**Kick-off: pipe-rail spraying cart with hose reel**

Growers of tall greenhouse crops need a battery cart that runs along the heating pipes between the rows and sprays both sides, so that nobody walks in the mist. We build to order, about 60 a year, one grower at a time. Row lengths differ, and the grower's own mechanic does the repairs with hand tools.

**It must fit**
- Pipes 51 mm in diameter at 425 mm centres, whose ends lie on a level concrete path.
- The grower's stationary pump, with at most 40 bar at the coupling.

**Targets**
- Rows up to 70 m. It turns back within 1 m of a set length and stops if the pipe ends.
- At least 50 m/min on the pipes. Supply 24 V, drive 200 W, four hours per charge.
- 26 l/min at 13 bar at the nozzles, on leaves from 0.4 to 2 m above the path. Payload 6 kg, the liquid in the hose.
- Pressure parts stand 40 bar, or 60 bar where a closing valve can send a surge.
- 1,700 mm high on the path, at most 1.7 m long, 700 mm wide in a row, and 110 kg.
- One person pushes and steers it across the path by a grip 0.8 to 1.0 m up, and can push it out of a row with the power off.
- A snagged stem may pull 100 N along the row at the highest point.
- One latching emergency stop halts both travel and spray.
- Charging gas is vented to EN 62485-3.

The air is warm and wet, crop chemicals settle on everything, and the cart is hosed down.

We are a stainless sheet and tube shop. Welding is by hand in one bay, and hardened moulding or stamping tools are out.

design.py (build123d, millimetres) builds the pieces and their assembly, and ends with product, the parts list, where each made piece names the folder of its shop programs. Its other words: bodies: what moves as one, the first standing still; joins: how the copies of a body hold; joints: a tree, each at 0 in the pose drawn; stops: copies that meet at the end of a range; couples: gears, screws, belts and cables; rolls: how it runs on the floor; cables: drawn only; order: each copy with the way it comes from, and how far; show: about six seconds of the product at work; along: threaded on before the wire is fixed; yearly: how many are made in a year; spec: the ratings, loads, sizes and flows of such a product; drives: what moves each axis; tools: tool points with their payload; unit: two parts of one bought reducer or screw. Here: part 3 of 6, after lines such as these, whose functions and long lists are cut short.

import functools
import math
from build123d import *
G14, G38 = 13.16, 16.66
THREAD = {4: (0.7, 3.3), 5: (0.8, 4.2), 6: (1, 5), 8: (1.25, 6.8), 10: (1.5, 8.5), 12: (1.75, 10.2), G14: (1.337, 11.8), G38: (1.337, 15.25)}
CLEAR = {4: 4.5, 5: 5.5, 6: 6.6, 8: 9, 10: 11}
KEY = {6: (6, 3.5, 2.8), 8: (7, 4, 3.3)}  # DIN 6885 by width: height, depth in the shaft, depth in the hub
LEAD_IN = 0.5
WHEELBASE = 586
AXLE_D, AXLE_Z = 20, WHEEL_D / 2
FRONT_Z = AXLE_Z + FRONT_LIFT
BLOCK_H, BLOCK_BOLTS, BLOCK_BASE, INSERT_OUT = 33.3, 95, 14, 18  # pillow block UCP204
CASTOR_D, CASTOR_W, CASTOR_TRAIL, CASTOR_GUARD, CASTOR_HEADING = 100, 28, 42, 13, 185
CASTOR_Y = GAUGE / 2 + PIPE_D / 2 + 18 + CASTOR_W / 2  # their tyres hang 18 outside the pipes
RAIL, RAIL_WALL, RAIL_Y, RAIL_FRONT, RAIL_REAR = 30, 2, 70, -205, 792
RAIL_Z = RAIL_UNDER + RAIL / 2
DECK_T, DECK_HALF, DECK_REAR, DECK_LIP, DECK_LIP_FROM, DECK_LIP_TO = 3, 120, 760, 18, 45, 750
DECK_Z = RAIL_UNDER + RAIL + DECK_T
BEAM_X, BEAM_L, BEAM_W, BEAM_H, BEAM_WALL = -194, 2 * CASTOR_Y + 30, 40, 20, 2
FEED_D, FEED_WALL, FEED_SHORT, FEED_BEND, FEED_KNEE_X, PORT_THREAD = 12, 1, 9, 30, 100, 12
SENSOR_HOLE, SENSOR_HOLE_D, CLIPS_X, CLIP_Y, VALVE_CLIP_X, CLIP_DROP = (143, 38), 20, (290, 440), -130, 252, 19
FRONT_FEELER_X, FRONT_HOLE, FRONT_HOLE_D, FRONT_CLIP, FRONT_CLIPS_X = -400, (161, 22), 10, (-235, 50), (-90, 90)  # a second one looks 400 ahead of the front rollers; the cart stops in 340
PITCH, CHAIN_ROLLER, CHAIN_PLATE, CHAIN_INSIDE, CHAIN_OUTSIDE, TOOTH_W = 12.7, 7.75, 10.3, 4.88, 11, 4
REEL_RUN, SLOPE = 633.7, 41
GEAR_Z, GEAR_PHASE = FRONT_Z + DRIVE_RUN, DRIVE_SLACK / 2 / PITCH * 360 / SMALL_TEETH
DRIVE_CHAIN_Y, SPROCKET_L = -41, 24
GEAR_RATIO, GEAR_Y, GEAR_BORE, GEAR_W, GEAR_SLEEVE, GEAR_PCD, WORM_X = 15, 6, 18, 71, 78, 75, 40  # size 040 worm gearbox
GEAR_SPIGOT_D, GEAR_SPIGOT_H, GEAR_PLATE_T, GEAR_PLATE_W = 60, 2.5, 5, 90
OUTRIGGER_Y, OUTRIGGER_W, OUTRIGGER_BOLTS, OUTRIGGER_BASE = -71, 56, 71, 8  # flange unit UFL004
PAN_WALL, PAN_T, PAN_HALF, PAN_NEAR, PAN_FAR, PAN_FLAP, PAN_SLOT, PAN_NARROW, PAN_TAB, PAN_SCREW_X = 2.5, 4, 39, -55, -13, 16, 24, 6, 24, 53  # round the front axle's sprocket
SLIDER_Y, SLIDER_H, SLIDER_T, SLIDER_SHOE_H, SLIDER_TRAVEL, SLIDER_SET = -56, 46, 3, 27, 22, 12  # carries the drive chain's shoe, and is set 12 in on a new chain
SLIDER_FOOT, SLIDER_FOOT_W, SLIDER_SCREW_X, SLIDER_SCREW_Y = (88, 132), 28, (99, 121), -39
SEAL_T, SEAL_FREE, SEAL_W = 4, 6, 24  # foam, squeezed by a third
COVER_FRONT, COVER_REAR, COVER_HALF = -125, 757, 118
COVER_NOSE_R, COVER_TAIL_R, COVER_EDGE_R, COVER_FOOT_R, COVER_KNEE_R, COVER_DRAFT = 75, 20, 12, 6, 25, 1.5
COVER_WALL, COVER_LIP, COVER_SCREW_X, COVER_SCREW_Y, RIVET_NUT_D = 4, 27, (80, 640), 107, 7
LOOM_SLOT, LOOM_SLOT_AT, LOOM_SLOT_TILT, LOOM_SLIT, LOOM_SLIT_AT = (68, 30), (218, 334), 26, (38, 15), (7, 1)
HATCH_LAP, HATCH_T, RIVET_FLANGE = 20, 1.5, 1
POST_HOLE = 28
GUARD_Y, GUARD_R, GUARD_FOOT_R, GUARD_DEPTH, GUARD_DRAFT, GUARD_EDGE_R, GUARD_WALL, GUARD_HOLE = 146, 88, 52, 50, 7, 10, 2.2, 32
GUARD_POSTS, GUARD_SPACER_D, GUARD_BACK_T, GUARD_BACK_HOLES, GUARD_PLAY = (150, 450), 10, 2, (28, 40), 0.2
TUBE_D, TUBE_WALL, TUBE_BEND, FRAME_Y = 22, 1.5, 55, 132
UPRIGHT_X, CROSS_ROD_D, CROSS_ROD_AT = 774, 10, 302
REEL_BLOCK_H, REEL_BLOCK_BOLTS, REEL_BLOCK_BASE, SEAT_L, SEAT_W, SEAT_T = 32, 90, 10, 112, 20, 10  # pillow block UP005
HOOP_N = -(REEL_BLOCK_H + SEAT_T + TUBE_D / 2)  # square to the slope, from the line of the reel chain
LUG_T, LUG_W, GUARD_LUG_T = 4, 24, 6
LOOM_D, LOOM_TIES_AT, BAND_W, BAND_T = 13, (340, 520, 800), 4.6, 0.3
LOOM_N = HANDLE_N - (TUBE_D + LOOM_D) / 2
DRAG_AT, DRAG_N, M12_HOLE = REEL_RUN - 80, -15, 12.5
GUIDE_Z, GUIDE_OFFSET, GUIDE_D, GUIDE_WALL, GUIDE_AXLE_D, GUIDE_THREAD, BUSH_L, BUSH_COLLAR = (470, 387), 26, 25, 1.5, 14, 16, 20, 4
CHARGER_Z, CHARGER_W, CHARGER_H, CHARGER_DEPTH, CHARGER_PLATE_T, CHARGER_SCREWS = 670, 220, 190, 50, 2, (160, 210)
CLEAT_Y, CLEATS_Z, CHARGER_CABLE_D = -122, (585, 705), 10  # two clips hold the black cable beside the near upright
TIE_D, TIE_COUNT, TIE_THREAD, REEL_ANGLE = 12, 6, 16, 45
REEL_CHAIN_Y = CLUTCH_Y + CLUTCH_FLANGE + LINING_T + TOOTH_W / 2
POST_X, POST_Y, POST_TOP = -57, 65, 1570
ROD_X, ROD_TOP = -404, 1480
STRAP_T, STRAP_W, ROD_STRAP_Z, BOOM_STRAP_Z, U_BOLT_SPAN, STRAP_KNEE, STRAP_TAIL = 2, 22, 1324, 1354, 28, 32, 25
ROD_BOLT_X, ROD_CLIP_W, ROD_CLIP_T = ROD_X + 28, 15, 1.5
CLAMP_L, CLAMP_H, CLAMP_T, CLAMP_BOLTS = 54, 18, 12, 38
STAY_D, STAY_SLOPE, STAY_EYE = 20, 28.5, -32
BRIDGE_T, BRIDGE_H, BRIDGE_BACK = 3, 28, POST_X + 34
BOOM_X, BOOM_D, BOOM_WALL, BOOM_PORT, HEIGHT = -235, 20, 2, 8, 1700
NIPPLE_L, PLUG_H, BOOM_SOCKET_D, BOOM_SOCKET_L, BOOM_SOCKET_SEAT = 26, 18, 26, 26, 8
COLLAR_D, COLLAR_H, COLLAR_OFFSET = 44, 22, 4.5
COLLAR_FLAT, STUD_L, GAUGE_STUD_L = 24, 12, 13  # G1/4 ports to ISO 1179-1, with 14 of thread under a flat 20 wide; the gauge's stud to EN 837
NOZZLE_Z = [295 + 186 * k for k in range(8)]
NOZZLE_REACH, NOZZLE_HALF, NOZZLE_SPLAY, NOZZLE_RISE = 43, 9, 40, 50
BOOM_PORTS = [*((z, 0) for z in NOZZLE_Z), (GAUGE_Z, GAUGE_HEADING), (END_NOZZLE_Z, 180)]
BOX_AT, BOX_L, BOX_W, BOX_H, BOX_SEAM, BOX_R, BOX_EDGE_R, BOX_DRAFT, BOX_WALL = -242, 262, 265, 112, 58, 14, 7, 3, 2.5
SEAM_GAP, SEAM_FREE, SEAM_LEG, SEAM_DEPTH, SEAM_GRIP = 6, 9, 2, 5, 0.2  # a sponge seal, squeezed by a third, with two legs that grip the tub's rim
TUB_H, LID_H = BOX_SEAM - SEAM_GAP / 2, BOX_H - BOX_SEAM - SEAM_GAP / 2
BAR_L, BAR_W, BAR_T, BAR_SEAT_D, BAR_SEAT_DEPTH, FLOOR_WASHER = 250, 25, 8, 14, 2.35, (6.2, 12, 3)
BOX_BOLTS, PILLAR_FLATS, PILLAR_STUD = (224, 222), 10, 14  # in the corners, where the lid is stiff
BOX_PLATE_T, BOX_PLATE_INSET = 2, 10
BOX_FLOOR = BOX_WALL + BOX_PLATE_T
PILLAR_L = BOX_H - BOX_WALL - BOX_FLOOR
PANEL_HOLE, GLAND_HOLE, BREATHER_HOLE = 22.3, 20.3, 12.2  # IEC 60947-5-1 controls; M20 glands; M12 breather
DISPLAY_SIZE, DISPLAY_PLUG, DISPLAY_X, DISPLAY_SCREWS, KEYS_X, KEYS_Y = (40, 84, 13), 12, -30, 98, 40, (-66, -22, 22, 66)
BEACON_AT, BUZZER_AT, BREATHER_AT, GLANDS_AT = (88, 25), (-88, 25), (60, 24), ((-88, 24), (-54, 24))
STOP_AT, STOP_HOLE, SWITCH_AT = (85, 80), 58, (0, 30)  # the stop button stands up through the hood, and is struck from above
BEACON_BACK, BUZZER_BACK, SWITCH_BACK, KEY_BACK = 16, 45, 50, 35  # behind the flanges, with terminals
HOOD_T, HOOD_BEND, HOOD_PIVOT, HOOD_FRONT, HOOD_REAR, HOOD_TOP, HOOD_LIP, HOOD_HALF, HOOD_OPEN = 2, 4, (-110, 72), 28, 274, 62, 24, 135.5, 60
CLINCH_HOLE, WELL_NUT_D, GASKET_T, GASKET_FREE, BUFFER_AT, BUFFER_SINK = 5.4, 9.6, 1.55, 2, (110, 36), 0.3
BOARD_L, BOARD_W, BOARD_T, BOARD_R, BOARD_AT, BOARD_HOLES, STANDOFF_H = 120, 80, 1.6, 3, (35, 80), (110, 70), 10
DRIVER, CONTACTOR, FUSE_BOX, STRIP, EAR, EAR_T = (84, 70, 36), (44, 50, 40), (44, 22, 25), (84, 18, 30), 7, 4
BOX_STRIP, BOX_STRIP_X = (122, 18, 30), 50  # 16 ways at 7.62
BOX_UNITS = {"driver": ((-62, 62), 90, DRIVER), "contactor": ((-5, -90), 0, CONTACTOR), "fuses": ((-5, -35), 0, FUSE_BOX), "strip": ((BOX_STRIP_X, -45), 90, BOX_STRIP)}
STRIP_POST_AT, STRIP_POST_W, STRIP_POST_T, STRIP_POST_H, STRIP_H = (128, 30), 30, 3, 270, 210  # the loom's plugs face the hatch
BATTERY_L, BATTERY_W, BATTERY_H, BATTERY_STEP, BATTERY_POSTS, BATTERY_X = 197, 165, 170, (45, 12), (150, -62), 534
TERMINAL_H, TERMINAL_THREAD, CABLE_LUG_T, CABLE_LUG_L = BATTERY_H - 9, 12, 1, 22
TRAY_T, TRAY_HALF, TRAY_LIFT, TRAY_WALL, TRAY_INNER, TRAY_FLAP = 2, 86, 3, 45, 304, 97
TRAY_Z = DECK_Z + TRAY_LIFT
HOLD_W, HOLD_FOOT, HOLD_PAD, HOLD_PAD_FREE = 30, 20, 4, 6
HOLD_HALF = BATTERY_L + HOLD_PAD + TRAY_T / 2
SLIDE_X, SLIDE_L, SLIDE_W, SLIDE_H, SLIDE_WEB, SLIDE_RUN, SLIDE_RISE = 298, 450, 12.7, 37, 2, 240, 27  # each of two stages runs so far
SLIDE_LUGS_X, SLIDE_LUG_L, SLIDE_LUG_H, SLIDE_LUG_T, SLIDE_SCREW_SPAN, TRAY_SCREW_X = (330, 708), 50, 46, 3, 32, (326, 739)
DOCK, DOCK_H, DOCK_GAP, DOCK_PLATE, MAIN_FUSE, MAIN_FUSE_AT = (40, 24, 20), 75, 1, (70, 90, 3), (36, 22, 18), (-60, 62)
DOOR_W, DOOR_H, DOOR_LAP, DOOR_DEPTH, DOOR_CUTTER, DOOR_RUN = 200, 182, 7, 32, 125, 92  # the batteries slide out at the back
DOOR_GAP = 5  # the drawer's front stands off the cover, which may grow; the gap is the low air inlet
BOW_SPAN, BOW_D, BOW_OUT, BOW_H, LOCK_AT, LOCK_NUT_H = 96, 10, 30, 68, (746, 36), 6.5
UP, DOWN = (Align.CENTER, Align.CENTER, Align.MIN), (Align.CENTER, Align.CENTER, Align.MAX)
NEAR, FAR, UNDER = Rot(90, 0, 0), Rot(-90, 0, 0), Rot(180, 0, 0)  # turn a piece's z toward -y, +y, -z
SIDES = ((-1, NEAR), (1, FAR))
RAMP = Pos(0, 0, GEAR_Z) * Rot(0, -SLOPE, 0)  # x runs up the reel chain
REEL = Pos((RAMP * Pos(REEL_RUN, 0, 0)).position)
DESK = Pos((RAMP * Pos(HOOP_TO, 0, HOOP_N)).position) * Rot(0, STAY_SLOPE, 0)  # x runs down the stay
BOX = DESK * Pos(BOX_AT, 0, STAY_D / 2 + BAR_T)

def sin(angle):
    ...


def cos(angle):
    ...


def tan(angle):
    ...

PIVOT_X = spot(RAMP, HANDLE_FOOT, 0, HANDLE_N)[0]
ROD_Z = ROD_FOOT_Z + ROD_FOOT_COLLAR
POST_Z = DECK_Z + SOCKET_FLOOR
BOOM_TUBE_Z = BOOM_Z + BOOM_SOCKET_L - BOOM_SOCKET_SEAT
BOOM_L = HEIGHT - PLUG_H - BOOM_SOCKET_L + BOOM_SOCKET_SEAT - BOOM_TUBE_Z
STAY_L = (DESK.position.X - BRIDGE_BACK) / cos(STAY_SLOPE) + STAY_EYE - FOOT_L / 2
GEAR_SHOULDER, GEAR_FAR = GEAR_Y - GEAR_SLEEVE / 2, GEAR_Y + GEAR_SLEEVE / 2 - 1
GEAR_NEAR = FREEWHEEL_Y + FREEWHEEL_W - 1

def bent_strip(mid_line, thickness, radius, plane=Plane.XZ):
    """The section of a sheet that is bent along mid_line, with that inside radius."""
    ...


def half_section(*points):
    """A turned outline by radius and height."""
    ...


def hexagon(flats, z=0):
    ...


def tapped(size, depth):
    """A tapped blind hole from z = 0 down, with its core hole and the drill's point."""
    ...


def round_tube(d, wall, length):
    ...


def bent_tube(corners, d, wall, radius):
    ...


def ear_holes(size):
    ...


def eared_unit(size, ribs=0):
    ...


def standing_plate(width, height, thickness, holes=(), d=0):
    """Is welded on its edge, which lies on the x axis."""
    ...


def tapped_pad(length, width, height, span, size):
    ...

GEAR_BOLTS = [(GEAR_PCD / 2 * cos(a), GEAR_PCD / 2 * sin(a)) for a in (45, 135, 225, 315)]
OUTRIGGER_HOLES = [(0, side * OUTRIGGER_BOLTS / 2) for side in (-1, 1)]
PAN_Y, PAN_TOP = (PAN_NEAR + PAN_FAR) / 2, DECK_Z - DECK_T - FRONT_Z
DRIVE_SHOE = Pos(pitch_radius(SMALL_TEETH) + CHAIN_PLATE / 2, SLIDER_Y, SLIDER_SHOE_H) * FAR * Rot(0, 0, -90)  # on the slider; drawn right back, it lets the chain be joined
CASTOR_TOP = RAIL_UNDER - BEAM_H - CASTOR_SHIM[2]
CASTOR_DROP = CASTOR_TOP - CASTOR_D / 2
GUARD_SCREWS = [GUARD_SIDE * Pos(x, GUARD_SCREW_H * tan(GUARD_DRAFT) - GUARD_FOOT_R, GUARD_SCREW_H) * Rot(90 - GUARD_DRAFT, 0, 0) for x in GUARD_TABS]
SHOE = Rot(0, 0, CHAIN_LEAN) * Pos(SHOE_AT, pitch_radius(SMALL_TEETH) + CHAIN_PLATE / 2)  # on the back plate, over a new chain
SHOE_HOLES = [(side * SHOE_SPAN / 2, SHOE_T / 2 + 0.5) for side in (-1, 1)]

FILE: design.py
# ---------------------------------------------------------------- Boom

def make_boom():
    with BuildPart() as boom:
        add(round_tube(BOOM_D, BOOM_WALL, BOOM_L))
        with Locations(*[Pos(0, 0, z - BOOM_TUBE_Z) * Rot(0, 0, heading) * Rot(0, 90, 0) for z, heading in BOOM_PORTS]):
            Cylinder(BOOM_PORT / 2, BOOM_D, align=UP, mode=Mode.SUBTRACT)
    return boom.part


COLLAR_BORE, COLLAR_CHAMFER = BOOM_D + 0.2, 1


def make_boom_collar():
    """Bored off centre, to leave depth for the port's thread."""
    with BuildPart() as collar:
        with Locations((COLLAR_OFFSET, 0)):
            Cylinder(COLLAR_D / 2, COLLAR_H)
        chamfer(collar.edges().filter_by(GeomType.CIRCLE), COLLAR_CHAMFER)
        split(bisect_by=Plane.YZ.offset(COLLAR_FLAT), keep=Keep.BOTTOM)
        Hole(COLLAR_BORE / 2)
        with Locations(Rot(0, 90, 0)):
            Cylinder(G14 / 2, COLLAR_D, align=UP, mode=Mode.SUBTRACT)
    return collar.part


def make_boom_socket():
    """G3/8 at z = 0, and the tube's seat at the other end."""
    with BuildPart() as socket:
        Cylinder(BOOM_SOCKET_D / 2, BOOM_SOCKET_L, align=UP)
        chamfer(socket.edges().filter_by(GeomType.CIRCLE), LEAD_IN)
        with Locations((0, 0, BOOM_SOCKET_L)):
            CounterBoreHole(THREAD[G38][1] / 2, COLLAR_BORE / 2, BOOM_SOCKET_SEAT)
        Cylinder(G38 / 2, PORT_THREAD, align=UP, mode=Mode.SUBTRACT)
    return socket.part


def make_foot_nipple():
    with BuildPart() as nipple:
        with Locations((0, 0, -10)):
            Cylinder(G38 / 2, NIPPLE_L + 20, align=UP)
        Cylinder(10.5, NIPPLE_L, align=UP)
        extrude(hexagon(22), 10)
        extrude(hexagon(22, 16), 10)
        Hole(5.5)
    return nipple.part


def make_boom_plug():
    with BuildPart() as plug:
        extrude(hexagon(22), PLUG_H)
        Cylinder(G38 / 2, 10, align=DOWN)
    return plug.part


def make_nozzle_body():
    """Check valve and cross bore; the two heads turn on the pins at its sides."""
    with BuildPart() as body:
        revolve(half_section((0, -STUD_L), (G14 / 2, -STUD_L), (G14 / 2, 9), (8, 9), (10, 12), (10, 27), (7, 30), (7, NOZZLE_REACH), (0, NOZZLE_REACH)), Axis.Z)
        extrude(hexagon(19), 5)
        with Locations(Pos(0, 0, NOZZLE_REACH) * NEAR):
            Cylinder(9, 2 * NOZZLE_HALF + 1.9)
            Cylinder(5, 2 * NOZZLE_HALF + 12)
            Hole(2.5)
        with Locations((0, 0, NOZZLE_REACH)):
            Cylinder(3, NOZZLE_REACH + STUD_L, align=DOWN, mode=Mode.SUBTRACT)
    return body.part


NOZZLE_ARM, NOZZLE_L, TIP_SEAT = Pos(0, 0, 10) * Rot(0, NOZZLE_SPLAY, 0), 36, 6
# The cap nuts hold the tips with their fans upright: 11 degrees below level to 69 above, 28 degrees behind the beam, clear of cowl, posts and straps
TIP_TURN = math.degrees(math.atan2(cos(NOZZLE_RISE), cos(NOZZLE_SPLAY) * sin(NOZZLE_RISE)))


def make_nozzle_head():
    with BuildPart() as head:
        with Locations((0, 0, 1)):
            Cylinder(9, 14, align=UP)
        with Locations(NOZZLE_ARM):
            Cylinder(6.5, 20, align=UP)
        with BuildSketch(Plane(NOZZLE_ARM).offset(18)):
            RegularPolygon(9.5, 6, major_radius=False)
        extrude(amount=NOZZLE_L - 18)
        Cylinder(5.03, 12, align=UP, mode=Mode.SUBTRACT)
        with Locations(NOZZLE_ARM * Pos(0, 0, NOZZLE_L)):
            CounterBoreHole(2.5, 6, TIP_SEAT, NOZZLE_L)
    return head.part


def make_nozzle_tip():
    with BuildPart() as tip:
        revolve(half_section((2.5, -TIP_SEAT), (6, -TIP_SEAT), (6, 7), (4.5, 9), (0.6, 9), (0.6, 7), (2.5, 5)), Axis.Z)
        with Locations((0, 0, 9)):
            Box(14, 1.6, 3, mode=Mode.SUBTRACT)  # the slit that spreads the fan
    return tip.part


def make_end_nozzle():
    with BuildPart() as nozzle:
        revolve(half_section((0, -STUD_L), (G14 / 2, -STUD_L), (G14 / 2, 6), (8, 6), (8, 21), (11, 21), (11, 39), (8, 43), (0, 43)), Axis.Z)
        extrude(hexagon(19), 7)
        with Locations((0, 0, 35)):
            Cylinder(3, 35 + STUD_L, align=DOWN, mode=Mode.SUBTRACT)
    return nozzle.part


def make_gauge():
    with BuildPart() as gauge:
        revolve(half_section((0, -GAUGE_STUD_L), (G14 / 2, -GAUGE_STUD_L), (G14 / 2, 12), (29, 12), (30, 30), (31.5, 30), (31.5, 36), (28, 36), (28, 33), (0, 33)), Axis.Z)
        extrude(hexagon(14), 8)
    return gauge.part


def make_gauge_dial():
    with BuildPart() as dial:
        Cylinder(28, 1, align=UP)
        with Locations((0, 0, 1)):
            with PolarLocations(23, 11, 45, 270, endpoint=True):
                Box(6, 0.8, 0.8, mode=Mode.SUBTRACT)
            Cylinder(3, 1, align=UP)
            Box(22, 1.4, 0.8, rotation=(0, 0, 45), align=(Align.MIN, Align.CENTER, Align.MIN))
    return dial.part


# ---------------------------------------------------------------- Mast

def make_post():
    return round_tube(TUBE_D, TUBE_WALL, POST_TOP - POST_Z)


def make_front_rod():
    return round_tube(TUBE_D, TUBE_WALL, ROD_TOP - ROD_Z)


def make_rod_clip():
    """The straps' bolt draws its ears together, which stand 1 apart."""
    reach = ROD_BOLT_X - ROD_X
    with BuildPart() as clip:
        with BuildSketch():
            Circle(TUBE_D / 2 + ROD_CLIP_T)
            Rectangle(reach + 8, LUG_T, align=(Align.MIN, Align.CENTER))
            Circle(TUBE_D / 2, mode=Mode.SUBTRACT)
            Rectangle(reach + 8, LUG_T - 2 * ROD_CLIP_T, align=(Align.MIN, Align.CENTER), mode=Mode.SUBTRACT)
        extrude(amount=ROD_CLIP_W / 2, both=True)
        with Locations(Pos(reach, 0, 0) * NEAR):
            Hole(CLEAR[6] / 2)
    return clip.part


STRAP_Y = POST_Y + TUBE_D / 2


def post_strap(bolt_x, gap, nose):
    """From a bolt on the cart's middle to the outside of a post, where a U-bolt holds it."""
    inner, outer = (gap + STRAP_T) / 2, STRAP_Y + STRAP_T / 2
    with BuildPart() as strap:
        line = [(bolt_x - nose, inner), (bolt_x + 20, inner), (POST_X - STRAP_KNEE, outer), (POST_X + STRAP_TAIL, outer)]
        extrude(bent_strip(line, STRAP_T, STRAP_T, Plane.XY), STRAP_W / 2, both=True)
        with Locations(*[Pos(x, 0, 0) * NEAR for x in (bolt_x, POST_X - U_BOLT_SPAN / 2, POST_X + U_BOLT_SPAN / 2)]):
            Hole(CLEAR[6] / 2)
    return strap.part


def make_rod_strap():
    return post_strap(ROD_BOLT_X, LUG_T, 12)


def make_boom_strap():
    return post_strap(BOOM_X + CLAMP_BOLTS / 2, 0, 8)


def make_boom_clamp():
    """One of two jaws; the boom's axis lies along y, just above its face."""
    with BuildPart() as jaw:
        Box(CLAMP_L, CLAMP_H, CLAMP_T, align=DOWN)
        with Locations(Pos(0, 0, STRAP_T) * NEAR):
            Hole(BOOM_D / 2)
        with GridLocations(CLAMP_BOLTS, 0, 2, 1):
            Hole(CLEAR[6] / 2)
    return jaw.part


def make_stay_bridge():
    """Carries the stay's upper end behind the posts; its ears lie under the U-bolts' nuts."""
    ear, back = STRAP_Y + STRAP_T + BRIDGE_T / 2, BRIDGE_BACK - BRIDGE_T / 2
    with BuildPart() as bridge:
        line = [(POST_X - STRAP_TAIL, -ear), (back, -ear), (back, ear), (POST_X - STRAP_TAIL, ear)]
        extrude(bent_strip(line, BRIDGE_T, BRIDGE_T, Plane.XY), BRIDGE_H / 2, both=True)
        with Locations(*[Pos(POST_X + side * U_BOLT_SPAN / 2, 0, 0) * NEAR for side in (-1, 1)]):
            Hole(CLEAR[6] / 2)
    return bridge.part


def make_stay():
    """From its lower end at z = 0 up to the mitre that meets the bridge."""
    with BuildPart() as stay:
        add(round_tube(STAY_D, TUBE_WALL, STAY_L + STAY_D))
        split(bisect_by=Plane((0, 0, STAY_L), z_dir=(-sin(STAY_SLOPE), 0, cos(STAY_SLOPE))), keep=Keep.BOTTOM)
    return stay.part


BAR_SEATS = [(side * BOX_BOLTS[1] / 2, 0, BAR_T) for side in (-1, 1)]


def make_box_bar():
    """Its recesses hold the washers that seal the holes in the tub's floor; the pillars draw the floor on to the bar, which squeezes them by a fifth."""
    with BuildPart() as bar:
        add(tapped_pad(BAR_L, BAR_W, BAR_T, BOX_BOLTS[1], 6))
        with Locations(*BAR_SEATS):
            Cylinder(BAR_SEAT_D / 2, BAR_SEAT_DEPTH, align=DOWN, mode=Mode.SUBTRACT)
    return bar.part


U_BOLT_LEG = 26


def make_u_bolt():
    """DIN 3570 form, M6, for 22 mm tube; the tube's axis is y and the legs point to +z."""
    r = U_BOLT_SPAN / 2
    with BuildPart() as bolt:
        with BuildLine() as path:
            Line((-r, 0, U_BOLT_LEG), (-r, 0, 0))
            ThreePointArc((-r, 0, 0), (0, 0, -r), (r, 0, 0))
            Line((r, 0, 0), (r, 0, U_BOLT_LEG))
        with BuildSketch(Plane((-r, 0, U_BOLT_LEG))):
            Circle(3)
        sweep(path=path.wire())
    return bolt.part


CAP_GRIP = 0.3  # the caps' ribs are larger than the tube


def make_tube_cap():
    with BuildPart() as cap:
        Cylinder(TUBE_D / 2, 3, align=UP)
        Cylinder(TUBE_D / 2 - TUBE_WALL + CAP_GRIP, 12, align=DOWN)
    return cap.part


def make_rail_cap():
    with BuildPart() as cap:
        with BuildSketch():
            RectangleRounded(RAIL, RAIL, 2 * RAIL_WALL)
        extrude(amount=3)
        with BuildSketch():
            RectangleRounded(RAIL - 2 * (RAIL_WALL - CAP_GRIP), RAIL - 2 * (RAIL_WALL - CAP_GRIP), RAIL_WALL + CAP_GRIP)
        extrude(amount=-7)
    return cap.part


def grommet(bore, hole, panel, lip, catch=2):
    """For a panel from z = 0 down."""
    r = hole / 2
    with BuildPart() as ring:
        revolve(half_section((bore / 2, 3), (r + lip - 1, 3), (r + lip, 0), (r, 0), (r, -panel), (r + catch, -panel), (r + catch - 1, -panel - 2), (bore / 2, -panel - 2)), Axis.Z)
    return ring.part


def make_post_grommet():
    return grommet(TUBE_D - 0.7, POST_HOLE, COVER_WALL, 5)


def make_loom_grommet():
    """Its skin is slit for the loom, which passes at a slant."""
    long, wide = LOOM_SLOT
    with BuildPart() as ring:
        with BuildSketch():
            SlotOverall(long + 6, wide + 6)
            with Locations(LOOM_SLIT_AT):
                SlotOverall(*LOOM_SLIT, mode=Mode.SUBTRACT)
        extrude(amount=2)
        for z, thickness, lip in ((0, -COVER_WALL, 0), (-COVER_WALL, -2, 2)):
            with BuildSketch(Plane.XY.offset(z)):
                SlotOverall(long + 2 * lip, wide + 2 * lip)
                SlotOverall(long - 4, wide - 4, mode=Mode.SUBTRACT)
            extrude(amount=thickness)
    return ring.part


def make_loom_tie():
    """Round hoop, handle and loom, which lie one under the other."""
    r, loom = TUBE_D / 2, LOOM_D / 2
    with BuildPart() as tie:
        with BuildSketch(Plane.YZ):
            with Locations((0, (HOOP_N + LOOM_N - loom + r) / 2)):
                SlotCenterToCenter(HOOP_N - LOOM_N + loom - r, TUBE_D + 2 * BAND_T, rotation=90)
                SlotCenterToCenter(HOOP_N - LOOM_N + loom - r, TUBE_D, rotation=90, mode=Mode.SUBTRACT)
        extrude(amount=BAND_W / 2, both=True)
    return tie.part


def cable_clip(width):
    with BuildPart() as clip:
        Box(19, 19, 2, align=DOWN)
        Box(6, width + 5, CLIP_DROP + 9, align=DOWN)
        with Locations((0, 0, -CLIP_DROP)):
            Box(6, width, 12, mode=Mode.SUBTRACT)
    return clip.part


def make_cable_clip():
    return cable_clip(6)


def make_cable_cleat():
    return cable_clip(CHARGER_CABLE_D + 1)


def make_deck_grommet():
    return grommet(14, SENSOR_HOLE_D, DECK_T, 3)


def make_lead_grommet():
    return grommet(4, FRONT_HOLE_D, DECK_T, 3, catch=1)


# ---------------------------------------------------------------- Control box

def box_wall(side, along, height):
    """A place on the outside of a wall of the box's tub, with z pointing out. Sides: 0 rear, 90 far, 180 front, 270 near."""
    half = (BOX_W if side % 180 else BOX_L) / 2
    return Rot(0, 0, side) * Pos(half - (TUB_H - height) * tan(BOX_DRAFT), along, height) * Rot(0, 90 + BOX_DRAFT, 0)


TUB, LID = Pos(0, 0, TUB_H) * UNDER, Pos(0, 0, BOX_H - LID_H)
PIVOT_Y = BOX_W / 2 - (HOOD_PIVOT[1] - BOX_H + LID_H) * tan(BOX_DRAFT)
BOX_PIVOTS = [Pos(HOOD_PIVOT[0], 0, HOOD_PIVOT[1]) * turn * Pos(0, 0, PIVOT_Y) for _, turn in SIDES]
PILLARS = [Pos(i * BOX_BOLTS[0] / 2, j * BOX_BOLTS[1] / 2) for i in (-1, 1) for j in (-1, 1)]
BOX_GLANDS, BREATHER = [box_wall(0, *at) for at in GLANDS_AT], box_wall(0, *BREATHER_AT)
TUB_CONTROLS = [box_wall(180, *BEACON_AT), box_wall(270, *BUZZER_AT), box_wall(0, *SWITCH_AT)]
LID_CONTROLS = [Pos(*STOP_AT, BOX_H), *[Pos(KEYS_X, y, BOX_H) for y in KEYS_Y]]
CONTROL_BACKS = [BEACON_BACK, BUZZER_BACK, SWITCH_BACK, SWITCH_BACK, *[KEY_BACK] * len(KEYS_Y)]
DISPLAY = Pos(DISPLAY_X, 0, BOX_H)
DISPLAY_HOLES = [DISPLAY * Pos(0, side * DISPLAY_SCREWS / 2) for side in (-1, 1)]
BOARD_SPOTS = [(i * BOARD_HOLES[0] / 2, j * BOARD_HOLES[1] / 2) for i in (-1, 0, 1) for j in (-1, 1)]
UNITS = {name: Pos(*at) * Rot(0, 0, turn) for name, (at, turn, _) in BOX_UNITS.items()}
UNIT_STUDS = [UNITS[name] * Pos(*at) for name, (_, _, size) in BOX_UNITS.items() for at in ear_holes(size)]
TUB_HOLES = [(TUB.inverse() * place, d) for places, d in (
    ([p * UNDER for p in PILLARS], CLEAR[6]), (BOX_GLANDS, GLAND_HOLE), ([BREATHER], BREATHER_HOLE), (TUB_CONTROLS, PANEL_HOLE)) for place in places]
LID_HOLES = [(LID.inverse() * place, d) for places, d in (
    ([Pos(0, 0, BOX_H) * p for p in PILLARS], CLEAR[6]), (DISPLAY_HOLES, CLEAR[4]), (BOX_PIVOTS, WELL_NUT_D), ([*LID_CONTROLS, DISPLAY], PANEL_HOLE)) for place in places]


def box_plan(inset):
    with BuildSketch() as plan:
        RectangleRounded(BOX_L - 2 * inset, BOX_W - 2 * inset, BOX_R - inset)
    return plan.sketch


def box_body(depth, inset):
    """Tub or lid, standing on its rim."""
    with BuildPart() as body:
        extrude(box_plan(inset / cos(BOX_DRAFT)), depth - inset, taper=BOX_DRAFT)
        fillet(body.faces().sort_by(Axis.Z)[-1].edges(), BOX_EDGE_R - inset)
    return body.part


def box_half(depth, holes):
    with BuildPart() as half:
        add(box_body(depth, 0))
        add(box_body(depth, BOX_WALL), mode=Mode.SUBTRACT)
        for place, d in holes:
            with Locations(place):
                Cylinder(d / 2, 4 * BOX_WALL, mode=Mode.SUBTRACT)
    return half.part


def make_box_tub():
    return box_half(TUB_H, TUB_HOLES)


def make_box_shell():
    """The lid, which four screws draw down into the seal, with 50 N each, until it rests on the pillars."""
    return box_half(LID_H, LID_HOLES)

def make_box_seal():
    """Sits on the tub's rim, which is z = 0. The lid's rim sinks 3 into its pad, at 0.2 N a millimetre of length; the rims stray by 0.5."""
    with BuildPart() as seal:
        with BuildSketch(Plane.XY.offset(-SEAM_DEPTH)):
            add(box_plan(-SEAM_LEG))
            add(box_plan(BOX_WALL + SEAM_LEG), mode=Mode.SUBTRACT)
        extrude(amount=SEAM_DEPTH + SEAM_FREE)
        fillet(seal.faces().sort_by(Axis.Z)[-1].edges(), SEAM_LEG)
        with Locations(UNDER):
            add(box_body(TUB_H, SEAM_GRIP) - box_body(TUB_H, BOX_WALL - SEAM_GRIP), mode=Mode.SUBTRACT)
    return seal.part


def make_box_plate():
    """Lies on the tub's floor, and spreads the driver's heat over it. Its studs are pressed in flush."""
    with BuildPart() as plate:
        extrude(box_plan(BOX_PLATE_INSET), BOX_PLATE_T)
        with Locations(*PILLARS):
            Hole(CLEAR[6] / 2)
        with Locations(BOARD_AT):
            with Locations(*BOARD_SPOTS):
                Hole(2.1)  # clinch standoffs M3
        with Locations(*UNIT_STUDS):
            Hole(2)  # clinch studs M4
    return plate.part


def make_pillar():
    with BuildPart() as pillar:
        extrude(hexagon(PILLAR_FLATS), PILLAR_L)
        Cylinder(3, PILLAR_STUD, align=DOWN)
        with Locations((0, 0, PILLAR_L)):
            add(tapped(6, PORT_THREAD), mode=Mode.SUBTRACT)
    return pillar.part


# The front wall's lower edge meets the box's seal when the hood is open
HOOD_CHIN = (BOX_L / 2 + SEAM_LEG + HOOD_PIVOT[0] - (HOOD_FRONT - HOOD_T) * cos(HOOD_OPEN)) / sin(HOOD_OPEN)


def make_hood():
    """A flap over the keys; its pivot is the y axis."""
    t, top, side = HOOD_T, HOOD_TOP - HOOD_T / 2, HOOD_HALF + HOOD_T / 2
    front, rear, ear = HOOD_BEND + t - HOOD_FRONT, HOOD_REAR - HOOD_BEND - t, 16
    with BuildPart() as hood:
        extrude(bent_strip([(-side, -ear), (-side, top), (side, top), (side, -ear)], t, HOOD_BEND, Plane.YZ.offset(front)), rear - front, dir=(1, 0, 0))
        with BuildSketch(Plane.XZ) as cheek:
            Polygon((front, -ear), (ear, -ear), (rear - 25, 18), (rear, HOOD_TOP - HOOD_LIP), (rear, HOOD_TOP), (front, HOOD_TOP), align=None)
            fillet(cheek.vertices().sort_by_distance((front, -ear, 0))[0], ear)
        extrude(amount=2 * side, both=True, mode=Mode.INTERSECT)
        ends = [(t / 2 - HOOD_FRONT, HOOD_CHIN), (t / 2 - HOOD_FRONT, top), (HOOD_REAR - t / 2, top), (HOOD_REAR - t / 2, HOOD_TOP - HOOD_LIP)]
        extrude(bent_strip(ends, t, HOOD_BEND), HOOD_HALF - HOOD_BEND - t, both=True)
        with Locations(NEAR):
            Hole(CLEAR[5] / 2)
        with Locations((STOP_AT[0] - HOOD_PIVOT[0], STOP_AT[1])):
            Hole(STOP_HOLE / 2)
    return hood.part


def make_control_board():
    with BuildPart() as board:
        with BuildSketch():
            RectangleRounded(BOARD_L, BOARD_W, BOARD_R)
            with Locations(*BOARD_SPOTS):
                Circle(1.6, mode=Mode.SUBTRACT)
        extrude(amount=BOARD_T)
    return board.part


CONTROL_BODY_D = 21


def panel_control(back, *front):
    """A 22 mm unit: its barrel and terminals go through the wall, and a ring nut holds it."""
    with BuildPart() as unit:
        revolve(half_section((0, -back), (CONTROL_BODY_D / 2, -back), (CONTROL_BODY_D / 2, -14), (11, -14), (11, 0), *front), Axis.Z)
    return unit.part


def make_key_button():
    return panel_control(KEY_BACK, (14, 0), (13, 2.5), (9, 2.5), (9, 4), (0, 4))


def make_stop_button():
    return panel_control(SWITCH_BACK, (15, 0), (15, 12), (9, 12), (9, 22), (20, 22), (20, 28), (14, 33), (0, 34))


def make_main_switch():
    with BuildPart() as switch:
        add(panel_control(SWITCH_BACK, (15, 0), (14, 10), (0, 10)))
        Box(28, 7, 24, align=UP)
    return switch.part


def make_beacon():
    """Its lamp is all in the dome; only a stud with two leads goes through the wall."""
    return panel_control(BEACON_BACK, (25, 0), (25, 8), (24, 8), (23, 42), (19, 46), (0, 46))


def make_buzzer():
    return panel_control(BUZZER_BACK, (21, 0), (21, 6), (19, 9), (0, 9))


def display_foot():
    with BuildSketch() as foot:
        RectangleRounded(DISPLAY_SIZE[0], DISPLAY_SCREWS + 14, 4)
        with GridLocations(0, DISPLAY_SCREWS, 1, 2):
            Circle(CLEAR[4] / 2, mode=Mode.SUBTRACT)
    return foot.sketch


def make_display():
    """Sits on a gasket on the lid, with its socket through one hole."""
    with BuildPart() as display:
        extrude(display_foot(), EAR_T)
        Box(*DISPLAY_SIZE, align=UP)
        Cylinder(10, DISPLAY_PLUG, align=DOWN)
        with Locations((0, 0, DISPLAY_SIZE[2])):
            Box(16, 64, 1, mode=Mode.SUBTRACT)
    return display.part


def make_display_gasket():
    with BuildPart() as gasket:
        extrude(display_foot(), GASKET_FREE)
        Hole(PANEL_HOLE / 2)
    return gasket.part


def make_breather():
    with BuildPart() as plug:
        Cylinder(6, 10, align=DOWN)
        extrude(hexagon(16), 3)
        Cylinder(7, 6, align=UP)
    return plug.part


def make_gland():
    with BuildPart() as gland:
        revolve(half_section((0, -9), (10, -9), (10, 7), (12.5, 7), (12.5, 22), (9.5, 28), (0, 28)), Axis.Z)
        extrude(hexagon(24), 4)
        Hole(6.6)
    return gland.part


def make_well_nut():
    with BuildPart() as nut:
        Cylinder(7, HOOD_HALF - PIVOT_Y, align=UP)
        revolve(half_section((0, 0), (0, -12), (WELL_NUT_D / 2, -12), (6, -8), (6, -BOX_WALL - 0.3), (WELL_NUT_D / 2, -BOX_WALL - 0.3), (WELL_NUT_D / 2, 0)), Axis.Z)
        Hole(2.5)
    return nut.part


def make_hood_buffer():
    with BuildPart() as buffer:
        Cone(9, 7, HOOD_PIVOT[1] + HOOD_TOP - HOOD_T - BOX_H + BUFFER_SINK, align=UP)
    return buffer.part


# ---------------------------------------------------------------- Battery drawer and electric units

TERMINALS = [(side * BATTERY_POSTS[0] / 2, BATTERY_POSTS[1]) for side in (-1, 1)]


def make_battery():
    """Its terminals stand in a step of the lid, so that lugs, bolts and boots stay under its top."""
    with BuildPart() as battery:
        with BuildSketch():
            RectangleRounded(BATTERY_L, BATTERY_W, 5)
        extrude(amount=BATTERY_H)
        fillet(battery.edges().group_by(Axis.Z)[-1], 2)
        with Locations((0, -BATTERY_W / 2, BATTERY_H)):
            Box(2 * BATTERY_L, 2 * BATTERY_STEP[0], 2 * BATTERY_STEP[1], mode=Mode.SUBTRACT)
        with Locations(*TERMINALS):
            Cylinder(8, TERMINAL_H, align=UP)
            with Locations((0, 0, TERMINAL_H)):
                Hole(3, TERMINAL_THREAD + 1)  # M6
    return battery.part


def make_cable_lug():
    with BuildPart() as tag:
        Cylinder(6, CABLE_LUG_T, align=UP)
        Box(CABLE_LUG_L, 6, CABLE_LUG_T, align=(Align.MIN, Align.CENTER, Align.MIN))
        with Locations(Pos(CABLE_LUG_L, 0, 3.5) * Rot(0, 90, 0)):
            Cylinder(3, CABLE_LUG_L / 2, align=DOWN)
        Hole(3.2)
    return tag.part


def make_battery_link():
    span = BATTERY_L - BATTERY_POSTS[0]
    with BuildPart() as link:
        with BuildSketch():
            SlotCenterToCenter(span, 16)
            with GridLocations(span, 0, 2, 1):
                Circle(3.2, mode=Mode.SUBTRACT)
        extrude(amount=CABLE_LUG_T)
    return link.part


def make_terminal_boot():
    with BuildPart() as boot:
        Cylinder(9, 7, align=UP)
        fillet(boot.edges().sort_by(Axis.Z)[-1], 2)
        extrude(hexagon(9.6), 4.5, mode=Mode.SUBTRACT)  # grips the bolt's head
    return boot.part


# In the tray, whose underside is z = 0, and whose x is the cart's
HOLD_STUDS = [Pos(BATTERY_X + side * (HOLD_HALF + HOLD_FOOT - 7), 0) for side in (-1, 1)]
TRAY_FRONT = COVER_REAR + DOOR_GAP + TRAY_T / 2
BOW = Pos(TRAY_FRONT, 0, TRAY_T / 2) * Rot(0, -COVER_DRAFT, 0) * Pos(TRAY_T / 2, 0, BOW_H) * Rot(0, 90, 0)
BOW_HOLES = [BOW * Pos(0, side * BOW_SPAN / 2) for side in (-1, 1)]
TRAY_SCREWS = [Pos(x, 0, SLIDE_RISE - TRAY_LIFT) * turn * Pos(0, 0, TRAY_HALF - TRAY_T) * UNDER for _, turn in SIDES for x in TRAY_SCREW_X]
PLUG = Pos(TRAY_INNER - TRAY_T / 2, 0, DOCK_H - TRAY_LIFT) * Rot(0, -90, 0) * Rot(0, 0, 90)
FUSE = Pos(TRAY_INNER - TRAY_T / 2, MAIN_FUSE_AT[0], MAIN_FUSE_AT[1] - TRAY_LIFT) * Rot(0, -90, 0)
FLAP_HOLES = [place * Pos(*at) for place, size in ((PLUG, DOCK), (FUSE, MAIN_FUSE)) for at in ear_holes(size)]


def make_battery_tray():
    """A drawer of 16 kg on two slides. Its front shuts the doorway in the cover, and its inner flap carries fuse and plug."""
    t, side, floor = TRAY_T, TRAY_HALF - TRAY_T / 2, TRAY_HALF - 2 * TRAY_T
    high = SEAL_T + DOOR_H + DOOR_LAP - TRAY_LIFT
    with BuildPart() as tray:
        line = [(TRAY_INNER, TRAY_FLAP), (TRAY_INNER, t / 2), (TRAY_FRONT, t / 2), (TRAY_FRONT - (high - t / 2) * tan(COVER_DRAFT), high)]
        extrude(bent_strip(line, t, t), DOOR_W / 2 + DOOR_LAP, both=True)
        fillet(tray.edges().filter_by(lambda edge: abs(edge.length - t) < 0.01).sort_by(Axis.Z)[-2:], DOOR_LAP)
        with Locations(*[(0, k * (floor + DOOR_W / 2), 0) for k in (-1, 1)]):
            Box(4 * TRAY_FRONT, DOOR_W, 8 * t, mode=Mode.SUBTRACT)
            Box(2 * BATTERY_X, DOOR_W, 2 * high, mode=Mode.SUBTRACT)
        walls = [(-side, TRAY_WALL), (-side, t / 2), (side, t / 2), (side, TRAY_WALL)]
        extrude(bent_strip(walls, t, t, Plane.YZ.offset(TRAY_INNER + 4 * t)), TRAY_FRONT - TRAY_INNER - 8 * t, dir=(1, 0, 0))
        for places, d in ((HOLD_STUDS, 6), ([Pos(*LOCK_AT)], CLEAR[8]), (BOW_HOLES, CLEAR[5]), (TRAY_SCREWS + FLAP_HOLES, CLEAR[4])):
            with Locations(*places):
                Cylinder(d / 2, 4 * t, mode=Mode.SUBTRACT)
    return tray.part


def make_battery_strap():
    low, high, toe = TRAY_T / 2, BATTERY_H + HOLD_PAD + TRAY_T / 2, HOLD_HALF + HOLD_FOOT
    with BuildPart() as strap:
        extrude(bent_strip([(-toe, low), (-HOLD_HALF, low), (-HOLD_HALF, high), (HOLD_HALF, high), (HOLD_HALF, low), (toe, low)], TRAY_T, TRAY_T), HOLD_W / 2, both=True)
        with Locations(*[Pos(-BATTERY_X, 0) * at for at in HOLD_STUDS]):
            Hole(CLEAR[6] / 2)
    return strap.part


def make_battery_pad():
    """Lines the strap, and is squeezed by a third on the batteries' tops and ends."""
    half, top = BATTERY_L + HOLD_PAD - HOLD_PAD_FREE / 2, -HOLD_PAD_FREE / 2
    with BuildPart() as pad:
        extrude(bent_strip([(-half, -50), (-half, top), (half, top), (half, -50)], HOLD_PAD_FREE, 1), HOLD_W / 2, both=True)
    return pad.part


def make_drawer_bow():
    half = BOW_SPAN / 2
    with BuildPart() as bow:
        add(bent_tube([(0, -half, 0), (0, -half, BOW_OUT), (0, half, BOW_OUT), (0, half, 0)], BOW_D, 0, BOW_D))
        with GridLocations(0, BOW_SPAN, 1, 2):
            Cylinder(2.5, 12, align=UP, mode=Mode.SUBTRACT)
    return bow.part


SLIDE_SCREW_X = [x + side * SLIDE_SCREW_SPAN / 2 for x in SLIDE_LUGS_X for side in (-1, 1)]
OUTER_BALLS, INNER_BALLS, SLIDE_STOP, SLIDE_CATCH = (5.5, 14.5), (4, 8.5), 4, 6
BUFFERS, CATCH = [(0, SLIDE_STOP), (SLIDE_STOP + SLIDE_CATCH + SLIDE_RUN, SLIDE_STOP)], [(SLIDE_STOP, SLIDE_CATCH)]


def slide_member(outside, hollow, holes, stops, balls=None, track=None):
    """A channel by its outside and its hollow, each from y, to y and half its height; stops by their runs along x, and their y and z."""
    with BuildPart() as member:
        with BuildSketch(Plane.YZ):
            for (start, end, half), mode in ((outside, Mode.ADD), (hollow, Mode.SUBTRACT)):
                with Locations((start, 0)):
                    Rectangle(end - start, 2 * half, align=(Align.MIN, Align.CENTER), mode=mode)
            for row, r, mode in ((balls, 1.5, Mode.ADD), (track, 1.55, Mode.SUBTRACT)):
                if row:
                    with Locations(row, (row[0], -row[1])):
                        Circle(r, mode=mode)
        extrude(amount=SLIDE_L)
        for runs, (near, far), (low, high) in stops:
            for x, length in runs:
                with Locations((x, near, low)):
                    Box(length, far - near, high - low, align=Align.MIN)
        for xs, d in holes:
            with Locations(*[Pos(x - SLIDE_X, 0, 0) * NEAR for x in xs]):
                Hole(d / 2)
    return member.part


def make_slide_outer():
    web = SLIDE_W - SLIDE_WEB
    return slide_member((2.5, SLIDE_W, SLIDE_H / 2), (2.5, web, 14.7), [(SLIDE_SCREW_X, CLEAR[4])], [(BUFFERS, (8.5, web), (8, 12))], track=OUTER_BALLS)


def make_slide_middle():
    return slide_member((1.5, 8.2, 14.5), (1.5, 6.2, 8.7), [(SLIDE_SCREW_X, 9)], [(CATCH, (8.2, 10.4), (8, 12)), (BUFFERS, (3.5, 6.2), (3, 5.8))], OUTER_BALLS, INNER_BALLS)


def make_slide_inner():
    return slide_member((0, 5.5, 8.5), (SLIDE_WEB, 5.5, 6), [(SLIDE_SCREW_X, 9), (TRAY_SCREW_X, 4)], [(CATCH, (SLIDE_WEB, 5.5), (3, 6))], INNER_BALLS)


SLIDE_LUG_HOLES = [(side * SLIDE_SCREW_SPAN / 2, SLIDE_RISE) for side in (-1, 1)]


def make_slide_lug():
    return standing_plate(SLIDE_LUG_L, SLIDE_LUG_H, SLIDE_LUG_T, SLIDE_LUG_HOLES, 4)  # M4


def make_socket_plate():
    return standing_plate(*DOCK_PLATE, [(x, DOCK_H) for x, _ in ear_holes(DOCK)], CLEAR[4])


def make_drawer_plug():
    """Parts from its socket as the drawer opens, so that no lead has to follow."""
    with BuildPart() as plug:
        add(eared_unit(DOCK))
        Box(DOCK[0] - 10, DOCK[1] - 10, DOCK[2] + 13, align=UP)  # shroud round both contacts
    return plug.part


def make_drawer_socket():
    with BuildPart() as socket:
        add(eared_unit(DOCK))
        with Locations((0, 0, DOCK[2])):
            Box(DOCK[0] - 9.6, DOCK[1] - 9.6, 14, align=DOWN, mode=Mode.SUBTRACT)
    return socket.part


def make_main_fuse():
    return eared_unit(MAIN_FUSE)


def make_driver():
    return eared_unit(DRIVER, 9)


def make_contactor():
    return eared_unit(CONTACTOR)


def make_fuse_box():
    return eared_unit(FUSE_BOX, 2)


def make_terminal_strip():
    return eared_unit(STRIP, 10)


def make_box_strip():
    return eared_unit(BOX_STRIP, 15)


def make_charger():
    with BuildPart() as charger:
        Box(CHARGER_W, CHARGER_H, CHARGER_DEPTH, align=UP)
        fillet(charger.edges().filter_by(Axis.Z), 6)
        Box(CHARGER_SCREWS[0] + 20, CHARGER_SCREWS[1] + 14, EAR_T, align=UP)
        with GridLocations(*CHARGER_SCREWS, 2, 2):
            Hole(CLEAR[4] / 2)
    return charger.part


def proximity_switch(d, length):
    with BuildPart() as switch:
        Cylinder(d / 2, length, align=UP)
        chamfer(switch.edges().filter_by(GeomType.CIRCLE), LEAD_IN)
    return switch.part


# ---------------------------------------------------------------- Standard parts

@functools.cache
def screw(standard, d, length):
    across, high = {"ISO4017": {6: (10, 4), 8: (13, 5.3), 10: (16, 6.4)}, "ISO4762": {4: (7, 4), 5: (8.5, 5), 6: (10, 6), 8: (13, 8)},
                    "ISO7380": {3: (5.7, 1.65), 4: (7.6, 2.2), 5: (9.5, 2.75), 6: (10.5, 3.3), 8: (14, 4.4)}}[standard][d]
    with BuildPart() as bolt:
        if standard == "ISO4017":
            extrude(hexagon(across), high)
        else:
            crown = across / 2 - 0.1 * d if standard == "ISO4762" else 0.38 * d
            revolve(half_section((0, 0), (across / 2, 0), (across / 2, high * (0.9 if standard == "ISO4762" else 0.2)), (crown, high), (0, high)), Axis.Z)
            extrude(hexagon(0.6 * d, high / 2), high, mode=Mode.SUBTRACT)
        Cylinder(d / 2, length, align=DOWN)
    return bolt.part


@functools.cache
def set_screw(d, length):
    with BuildPart() as grub:
        Cylinder(d / 2, length, align=DOWN)
        chamfer(grub.edges().sort_by(Axis.Z)[0], 0.1 * d)
        extrude(hexagon(d / 2), -0.39 * d, mode=Mode.SUBTRACT)
    return grub.part


@functools.cache
def stud(d, length):
    with BuildPart() as pin:
        Cylinder(d / 2, length, align=UP)
        chamfer(pin.edges().sort_by(Axis.Z)[-1], 0.1 * d)
    return pin.part


@functools.cache
def nut(d, flats, high, collar=0):
    with BuildPart() as body:
        extrude(hexagon(flats), high)
        if collar:
            Cylinder(0.47 * flats, high + collar, align=UP)
        Hole(d / 2)
    return body.part


def lock_nut(d):
    return nut(d, *{4: (7, 3.2, 1.8), 5: (8, 4.7, 1.5), 6: (10, 5.2, 1.8), 8: (13, 6.8, 2.4)}[d])


@functools.cache
def washer(bore, outside, thickness):
    return round_tube(outside, (outside - bore) / 2, thickness)


@functools.cache
def key(length, width):
    with BuildPart() as bar:
        with BuildSketch(Plane.YZ):
            SlotOverall(length, width, rotation=90)
        extrude(amount=KEY[width][0])
    return bar.part


def key_place(middle, length, width, shaft):
    return Pos(shaft / 2 - KEY[width][1], 0, middle)


def make_clinch_nut():
    with BuildPart() as body:
        Cylinder(3.95, 2, align=UP)
        Cylinder(CLINCH_HOLE / 2, 0.9, align=DOWN)
        Hole(2)
    return body.part


def make_rivet_nut():
    with BuildPart() as body:
        Cylinder(5, RIVET_FLANGE, align=DOWN)
        Cylinder(RIVET_NUT_D / 2, 12, align=UP)
        with Locations((0, 0, COVER_WALL)):
            Cylinder(5, 1.5, align=UP)  # the bulge that setting raises
        Hole(2.5)
    return body.part


def make_roller_knob():
    with BuildPart() as knob:
        Cylinder(14, 14, align=UP)
        fillet(knob.edges().sort_by(Axis.Z)[-1], 3)
        Cylinder(4, 15, align=DOWN)
    return knob.part


# ---------------------------------------------------------------- Places

def stacked(places, z, flip=False):
    return [p * Pos(0, 0, z) * (UNDER if flip else Pos()) for p in places]


def flipped(places):
    return stacked(places, 0, True)


def radial(place, z, radius):
    """A set screw whose head lies at that radius on a hub's -x side."""
    return place * Pos(-radius, 0, z) * Rot(0, -90, 0)


AXLES = [Pos(0, 0, FRONT_Z), Pos(WHEELBASE, 0, AXLE_Z)]
AXLE_ENDS = [axle * turn for axle in AXLES for _, turn in SIDES]  # z runs outward from the middle
FRONT_ENDS, REAR_ENDS = AXLE_ENDS[:2], AXLE_ENDS[2:]
AXLE_HUBS = [axle * Pos(0, DRIVE_CHAIN_Y - TOOTH_W / 2, 0) * FAR for axle in AXLES]
BLOCK_SPOTS = [axle * Pos(dx * BLOCK_BOLTS / 2, side * RAIL_Y, BLOCK_H - BLOCK_BASE) * UNDER for axle in AXLES for side, _ in SIDES for dx in (-1, 1)]
GEAR = Pos(0, 0, GEAR_Z)
GEAR_SHAFT = GEAR * Rot(0, GEAR_PHASE, 0)
GEAR_SPROCKET = GEAR_SHAFT * Pos(0, DRIVE_CHAIN_Y + TOOTH_W / 2, 0) * NEAR
MOTOR = GEAR * Pos(WORM_X, GEAR_Y, 0)
OUTRIGGER = GEAR * Pos(0, OUTRIGGER_Y - GEAR_PLATE_T - OUTRIGGER_BASE, 0) * NEAR
OUTRIGGER_SPOTS = [OUTRIGGER * Pos(*at) for at in OUTRIGGER_HOLES]
GEAR_SPOTS = [GEAR * Pos(x, GEAR_Y + GEAR_W / 2 + GEAR_PLATE_T, z) * FAR for x, z in GEAR_BOLTS]
GEAR_ENDS = [GEAR * NEAR * Pos(0, 0, GEAR_NEAR + 1), GEAR * FAR * Pos(0, 0, GEAR_FAR + 1)]
SWIVELS = [Pos(BEAM_X, side * CASTOR_Y, CASTOR_TOP) * Rot(0, 0, CASTOR_HEADING) for side, _ in SIDES]
CASTOR_HUBS = [p * Pos(CASTOR_TRAIL, 0, -CASTOR_DROP) * FAR for p in SWIVELS]
FRAME_FEET = [Pos(x, 0, RAIL_Z) * turn for x in (PIVOT_X, UPRIGHT_X) for _, turn in SIDES]
DRUM = REEL * Rot(0, -REEL_ANGLE, 0)
REEL_ENDS = [DRUM * turn for _, turn in SIDES]
CLUTCH = REEL_ENDS[0]
SEAT_SPOTS = [RAMP * Pos(REEL_RUN + ds * REEL_BLOCK_BOLTS / 2, side * FRAME_Y, REEL_BLOCK_BASE - REEL_BLOCK_H) for side, _ in SIDES for ds in (-1, 1)]
GUARD_SPOTS = [RAMP * Pos(s, 0, 0) * NEAR for s in GUARD_POSTS]
GUARD_BACK = RAMP * Pos(0, -GUARD_Y, 0) * NEAR
GUARD = GUARD_BACK * Pos(0, 0, GUARD_PLAY)
SLIDER = Pos(-SLIDER_SET, 0, DECK_Z)
SHOES = [GUARD_BACK * SHOE, SLIDER * DRIVE_SHOE]
SHOE_SPOTS = [shoe * Pos(*at, -plate) * UNDER for shoe, plate in zip(SHOES, (GUARD_BACK_T, SLIDER_T)) for at in SHOE_HOLES]
SLIDER_FEET = [SLIDER * Pos(x, SLIDER_SCREW_Y) for x in SLIDER_SCREW_X]
FREEWHEEL = GEAR * Pos(0, -REEL_CHAIN_Y, 0) * NEAR
DRAG = RAMP * Pos(DRAG_AT, 0, DRAG_N) * FAR
GUIDES = [Pos(UPRIGHT_X + k * GUIDE_OFFSET, 0, z) for k, z in zip((-1, 1), GUIDE_Z)]
GUIDE_ENDS = [g * turn for g in GUIDES for _, turn in SIDES]
CHARGER = Pos(UPRIGHT_X + TUBE_D / 2 + CHARGER_PLATE_T, 0, CHARGER_Z) * Rot(0, 90, 0) * Rot(0, 0, 90)
CHARGER_SPOTS = [CHARGER * Pos(i * CHARGER_SCREWS[0] / 2, j * CHARGER_SCREWS[1] / 2) for i in (-1, 1) for j in (-1, 1)]
PORTS = [Pos(BOOM_X, 0, z) * Rot(0, 0, heading) * Pos(COLLAR_FLAT, 0, 0) * Rot(0, 90, 0) for z, heading in BOOM_PORTS]
HEADS = [Pos(BOOM_X + COLLAR_FLAT + NOZZLE_REACH, side * NOZZLE_HALF, z) * Rot(0, -NOZZLE_RISE, 0) * turn for z in NOZZLE_Z for side, turn in SIDES]
TIPS = [head * NOZZLE_ARM * Pos(0, 0, NOZZLE_L) * Rot(0, 0, (-1) ** k * TIP_TURN) for k, head in enumerate(HEADS)]
U_BOLTS = [Pos(POST_X, side * POST_Y, z) * turn for z in (ROD_STRAP_Z, BOOM_STRAP_Z) for side, turn in SIDES]
CLAMP_SPOTS = [Pos(BOOM_X + k * CLAMP_BOLTS / 2, 0, BOOM_STRAP_Z) * NEAR for k in (-1, 1)]
ROD_BOLT = Pos(ROD_BOLT_X, 0, ROD_STRAP_Z) * NEAR
STAY_FOOT = DESK * Pos(STAY_EYE, 0, 0)
BARS = [DESK * Pos(BOX_AT + k * BOX_BOLTS[0] / 2, 0, STAY_D / 2) * Rot(0, 0, 90) for k in (-1, 1)]
SHELL_SPOTS = [GUARD * p for p in GUARD_SCREWS]
CONTROLS = stacked([BOX * p for p in TUB_CONTROLS + LID_CONTROLS], GASKET_T)
GLANDS, PILLAR_FEET = [BOX * p for p in BOX_GLANDS], [BOX * p * Pos(0, 0, BOX_FLOOR) for p in PILLARS]
FLOOR = BOX * Pos(0, 0, BOX_FLOOR)
BOARD = BOX * Pos(*BOARD_AT, BOX_WALL + STANDOFF_H)
HOOD = BOX * Pos(HOOD_PIVOT[0], 0, HOOD_PIVOT[1])
HOOD_PINS = [HOOD * turn * Pos(0, 0, HOOD_HALF + HOOD_T) for _, turn in SIDES]
STUD_SPOTS = [FLOOR * p for p in UNIT_STUDS]
DISPLAY_SPOTS = [BOX * p for p in DISPLAY_HOLES]
STRIP_POST = Pos(*STRIP_POST_AT, DECK_Z) * Rot(0, 0, 180)
COWL_STRIP = STRIP_POST * Pos(STRIP_POST_W / 2, 0, STRIP_H) * NEAR * Rot(0, 0, 90)
PAN_FEET = [Pos(side * PAN_SCREW_X, PAN_Y, DECK_Z) for side, _ in SIDES]
TRAY = Pos(0, 0, TRAY_Z)
SLIDES = [Pos(SLIDE_X, side * TRAY_HALF, DECK_Z + SLIDE_RISE) * flip for side, flip in ((-1, UNDER), (1, Pos()))]
SLIDE_SPOTS = [Pos(x, 0, DECK_Z + SLIDE_RISE) * turn * Pos(0, 0, TRAY_HALF + SLIDE_W - SLIDE_WEB) * UNDER for _, turn in SIDES for x in SLIDE_SCREW_X]
SLIDE_LUGS = [Pos(x, side * (TRAY_HALF + SLIDE_W + SLIDE_LUG_T / 2) + SLIDE_LUG_T / 2, DECK_Z) * NEAR for side, _ in SIDES for x in SLIDE_LUGS_X]
DOCK_SOCKET = TRAY * PLUG * Pos(0, 0, 2 * DOCK[2] + DOCK_GAP) * UNDER
LOCK = Pos(*LOCK_AT, DECK_Z - DECK_T) * UNDER
BATTERIES = [TRAY * Pos(BATTERY_X + k * BATTERY_L / 2, 0, TRAY_T) for k in (-1, 1)]
POLES = [battery * Pos(*at, TERMINAL_H) for battery in BATTERIES for at in TERMINALS]  # from plus, at the inner end, to minus
CABLE_LUGS = [POLES[0] * Rot(0, 0, 180), POLES[3] * Rot(0, 0, 160)]
# Where units are screwed to a sheet, and its thickness
UNIT_SPOTS = [*[(COWL_STRIP * Pos(*at), STRIP_POST_T) for at in ear_holes(STRIP)], *[(DOCK_SOCKET * Pos(*at), DOCK_PLATE[2]) for at in ear_holes(DOCK)],
              *[(TRAY * p, TRAY_T) for p in FLAP_HOLES], *[(p, CHARGER_PLATE_T) for p in CHARGER_SPOTS]]
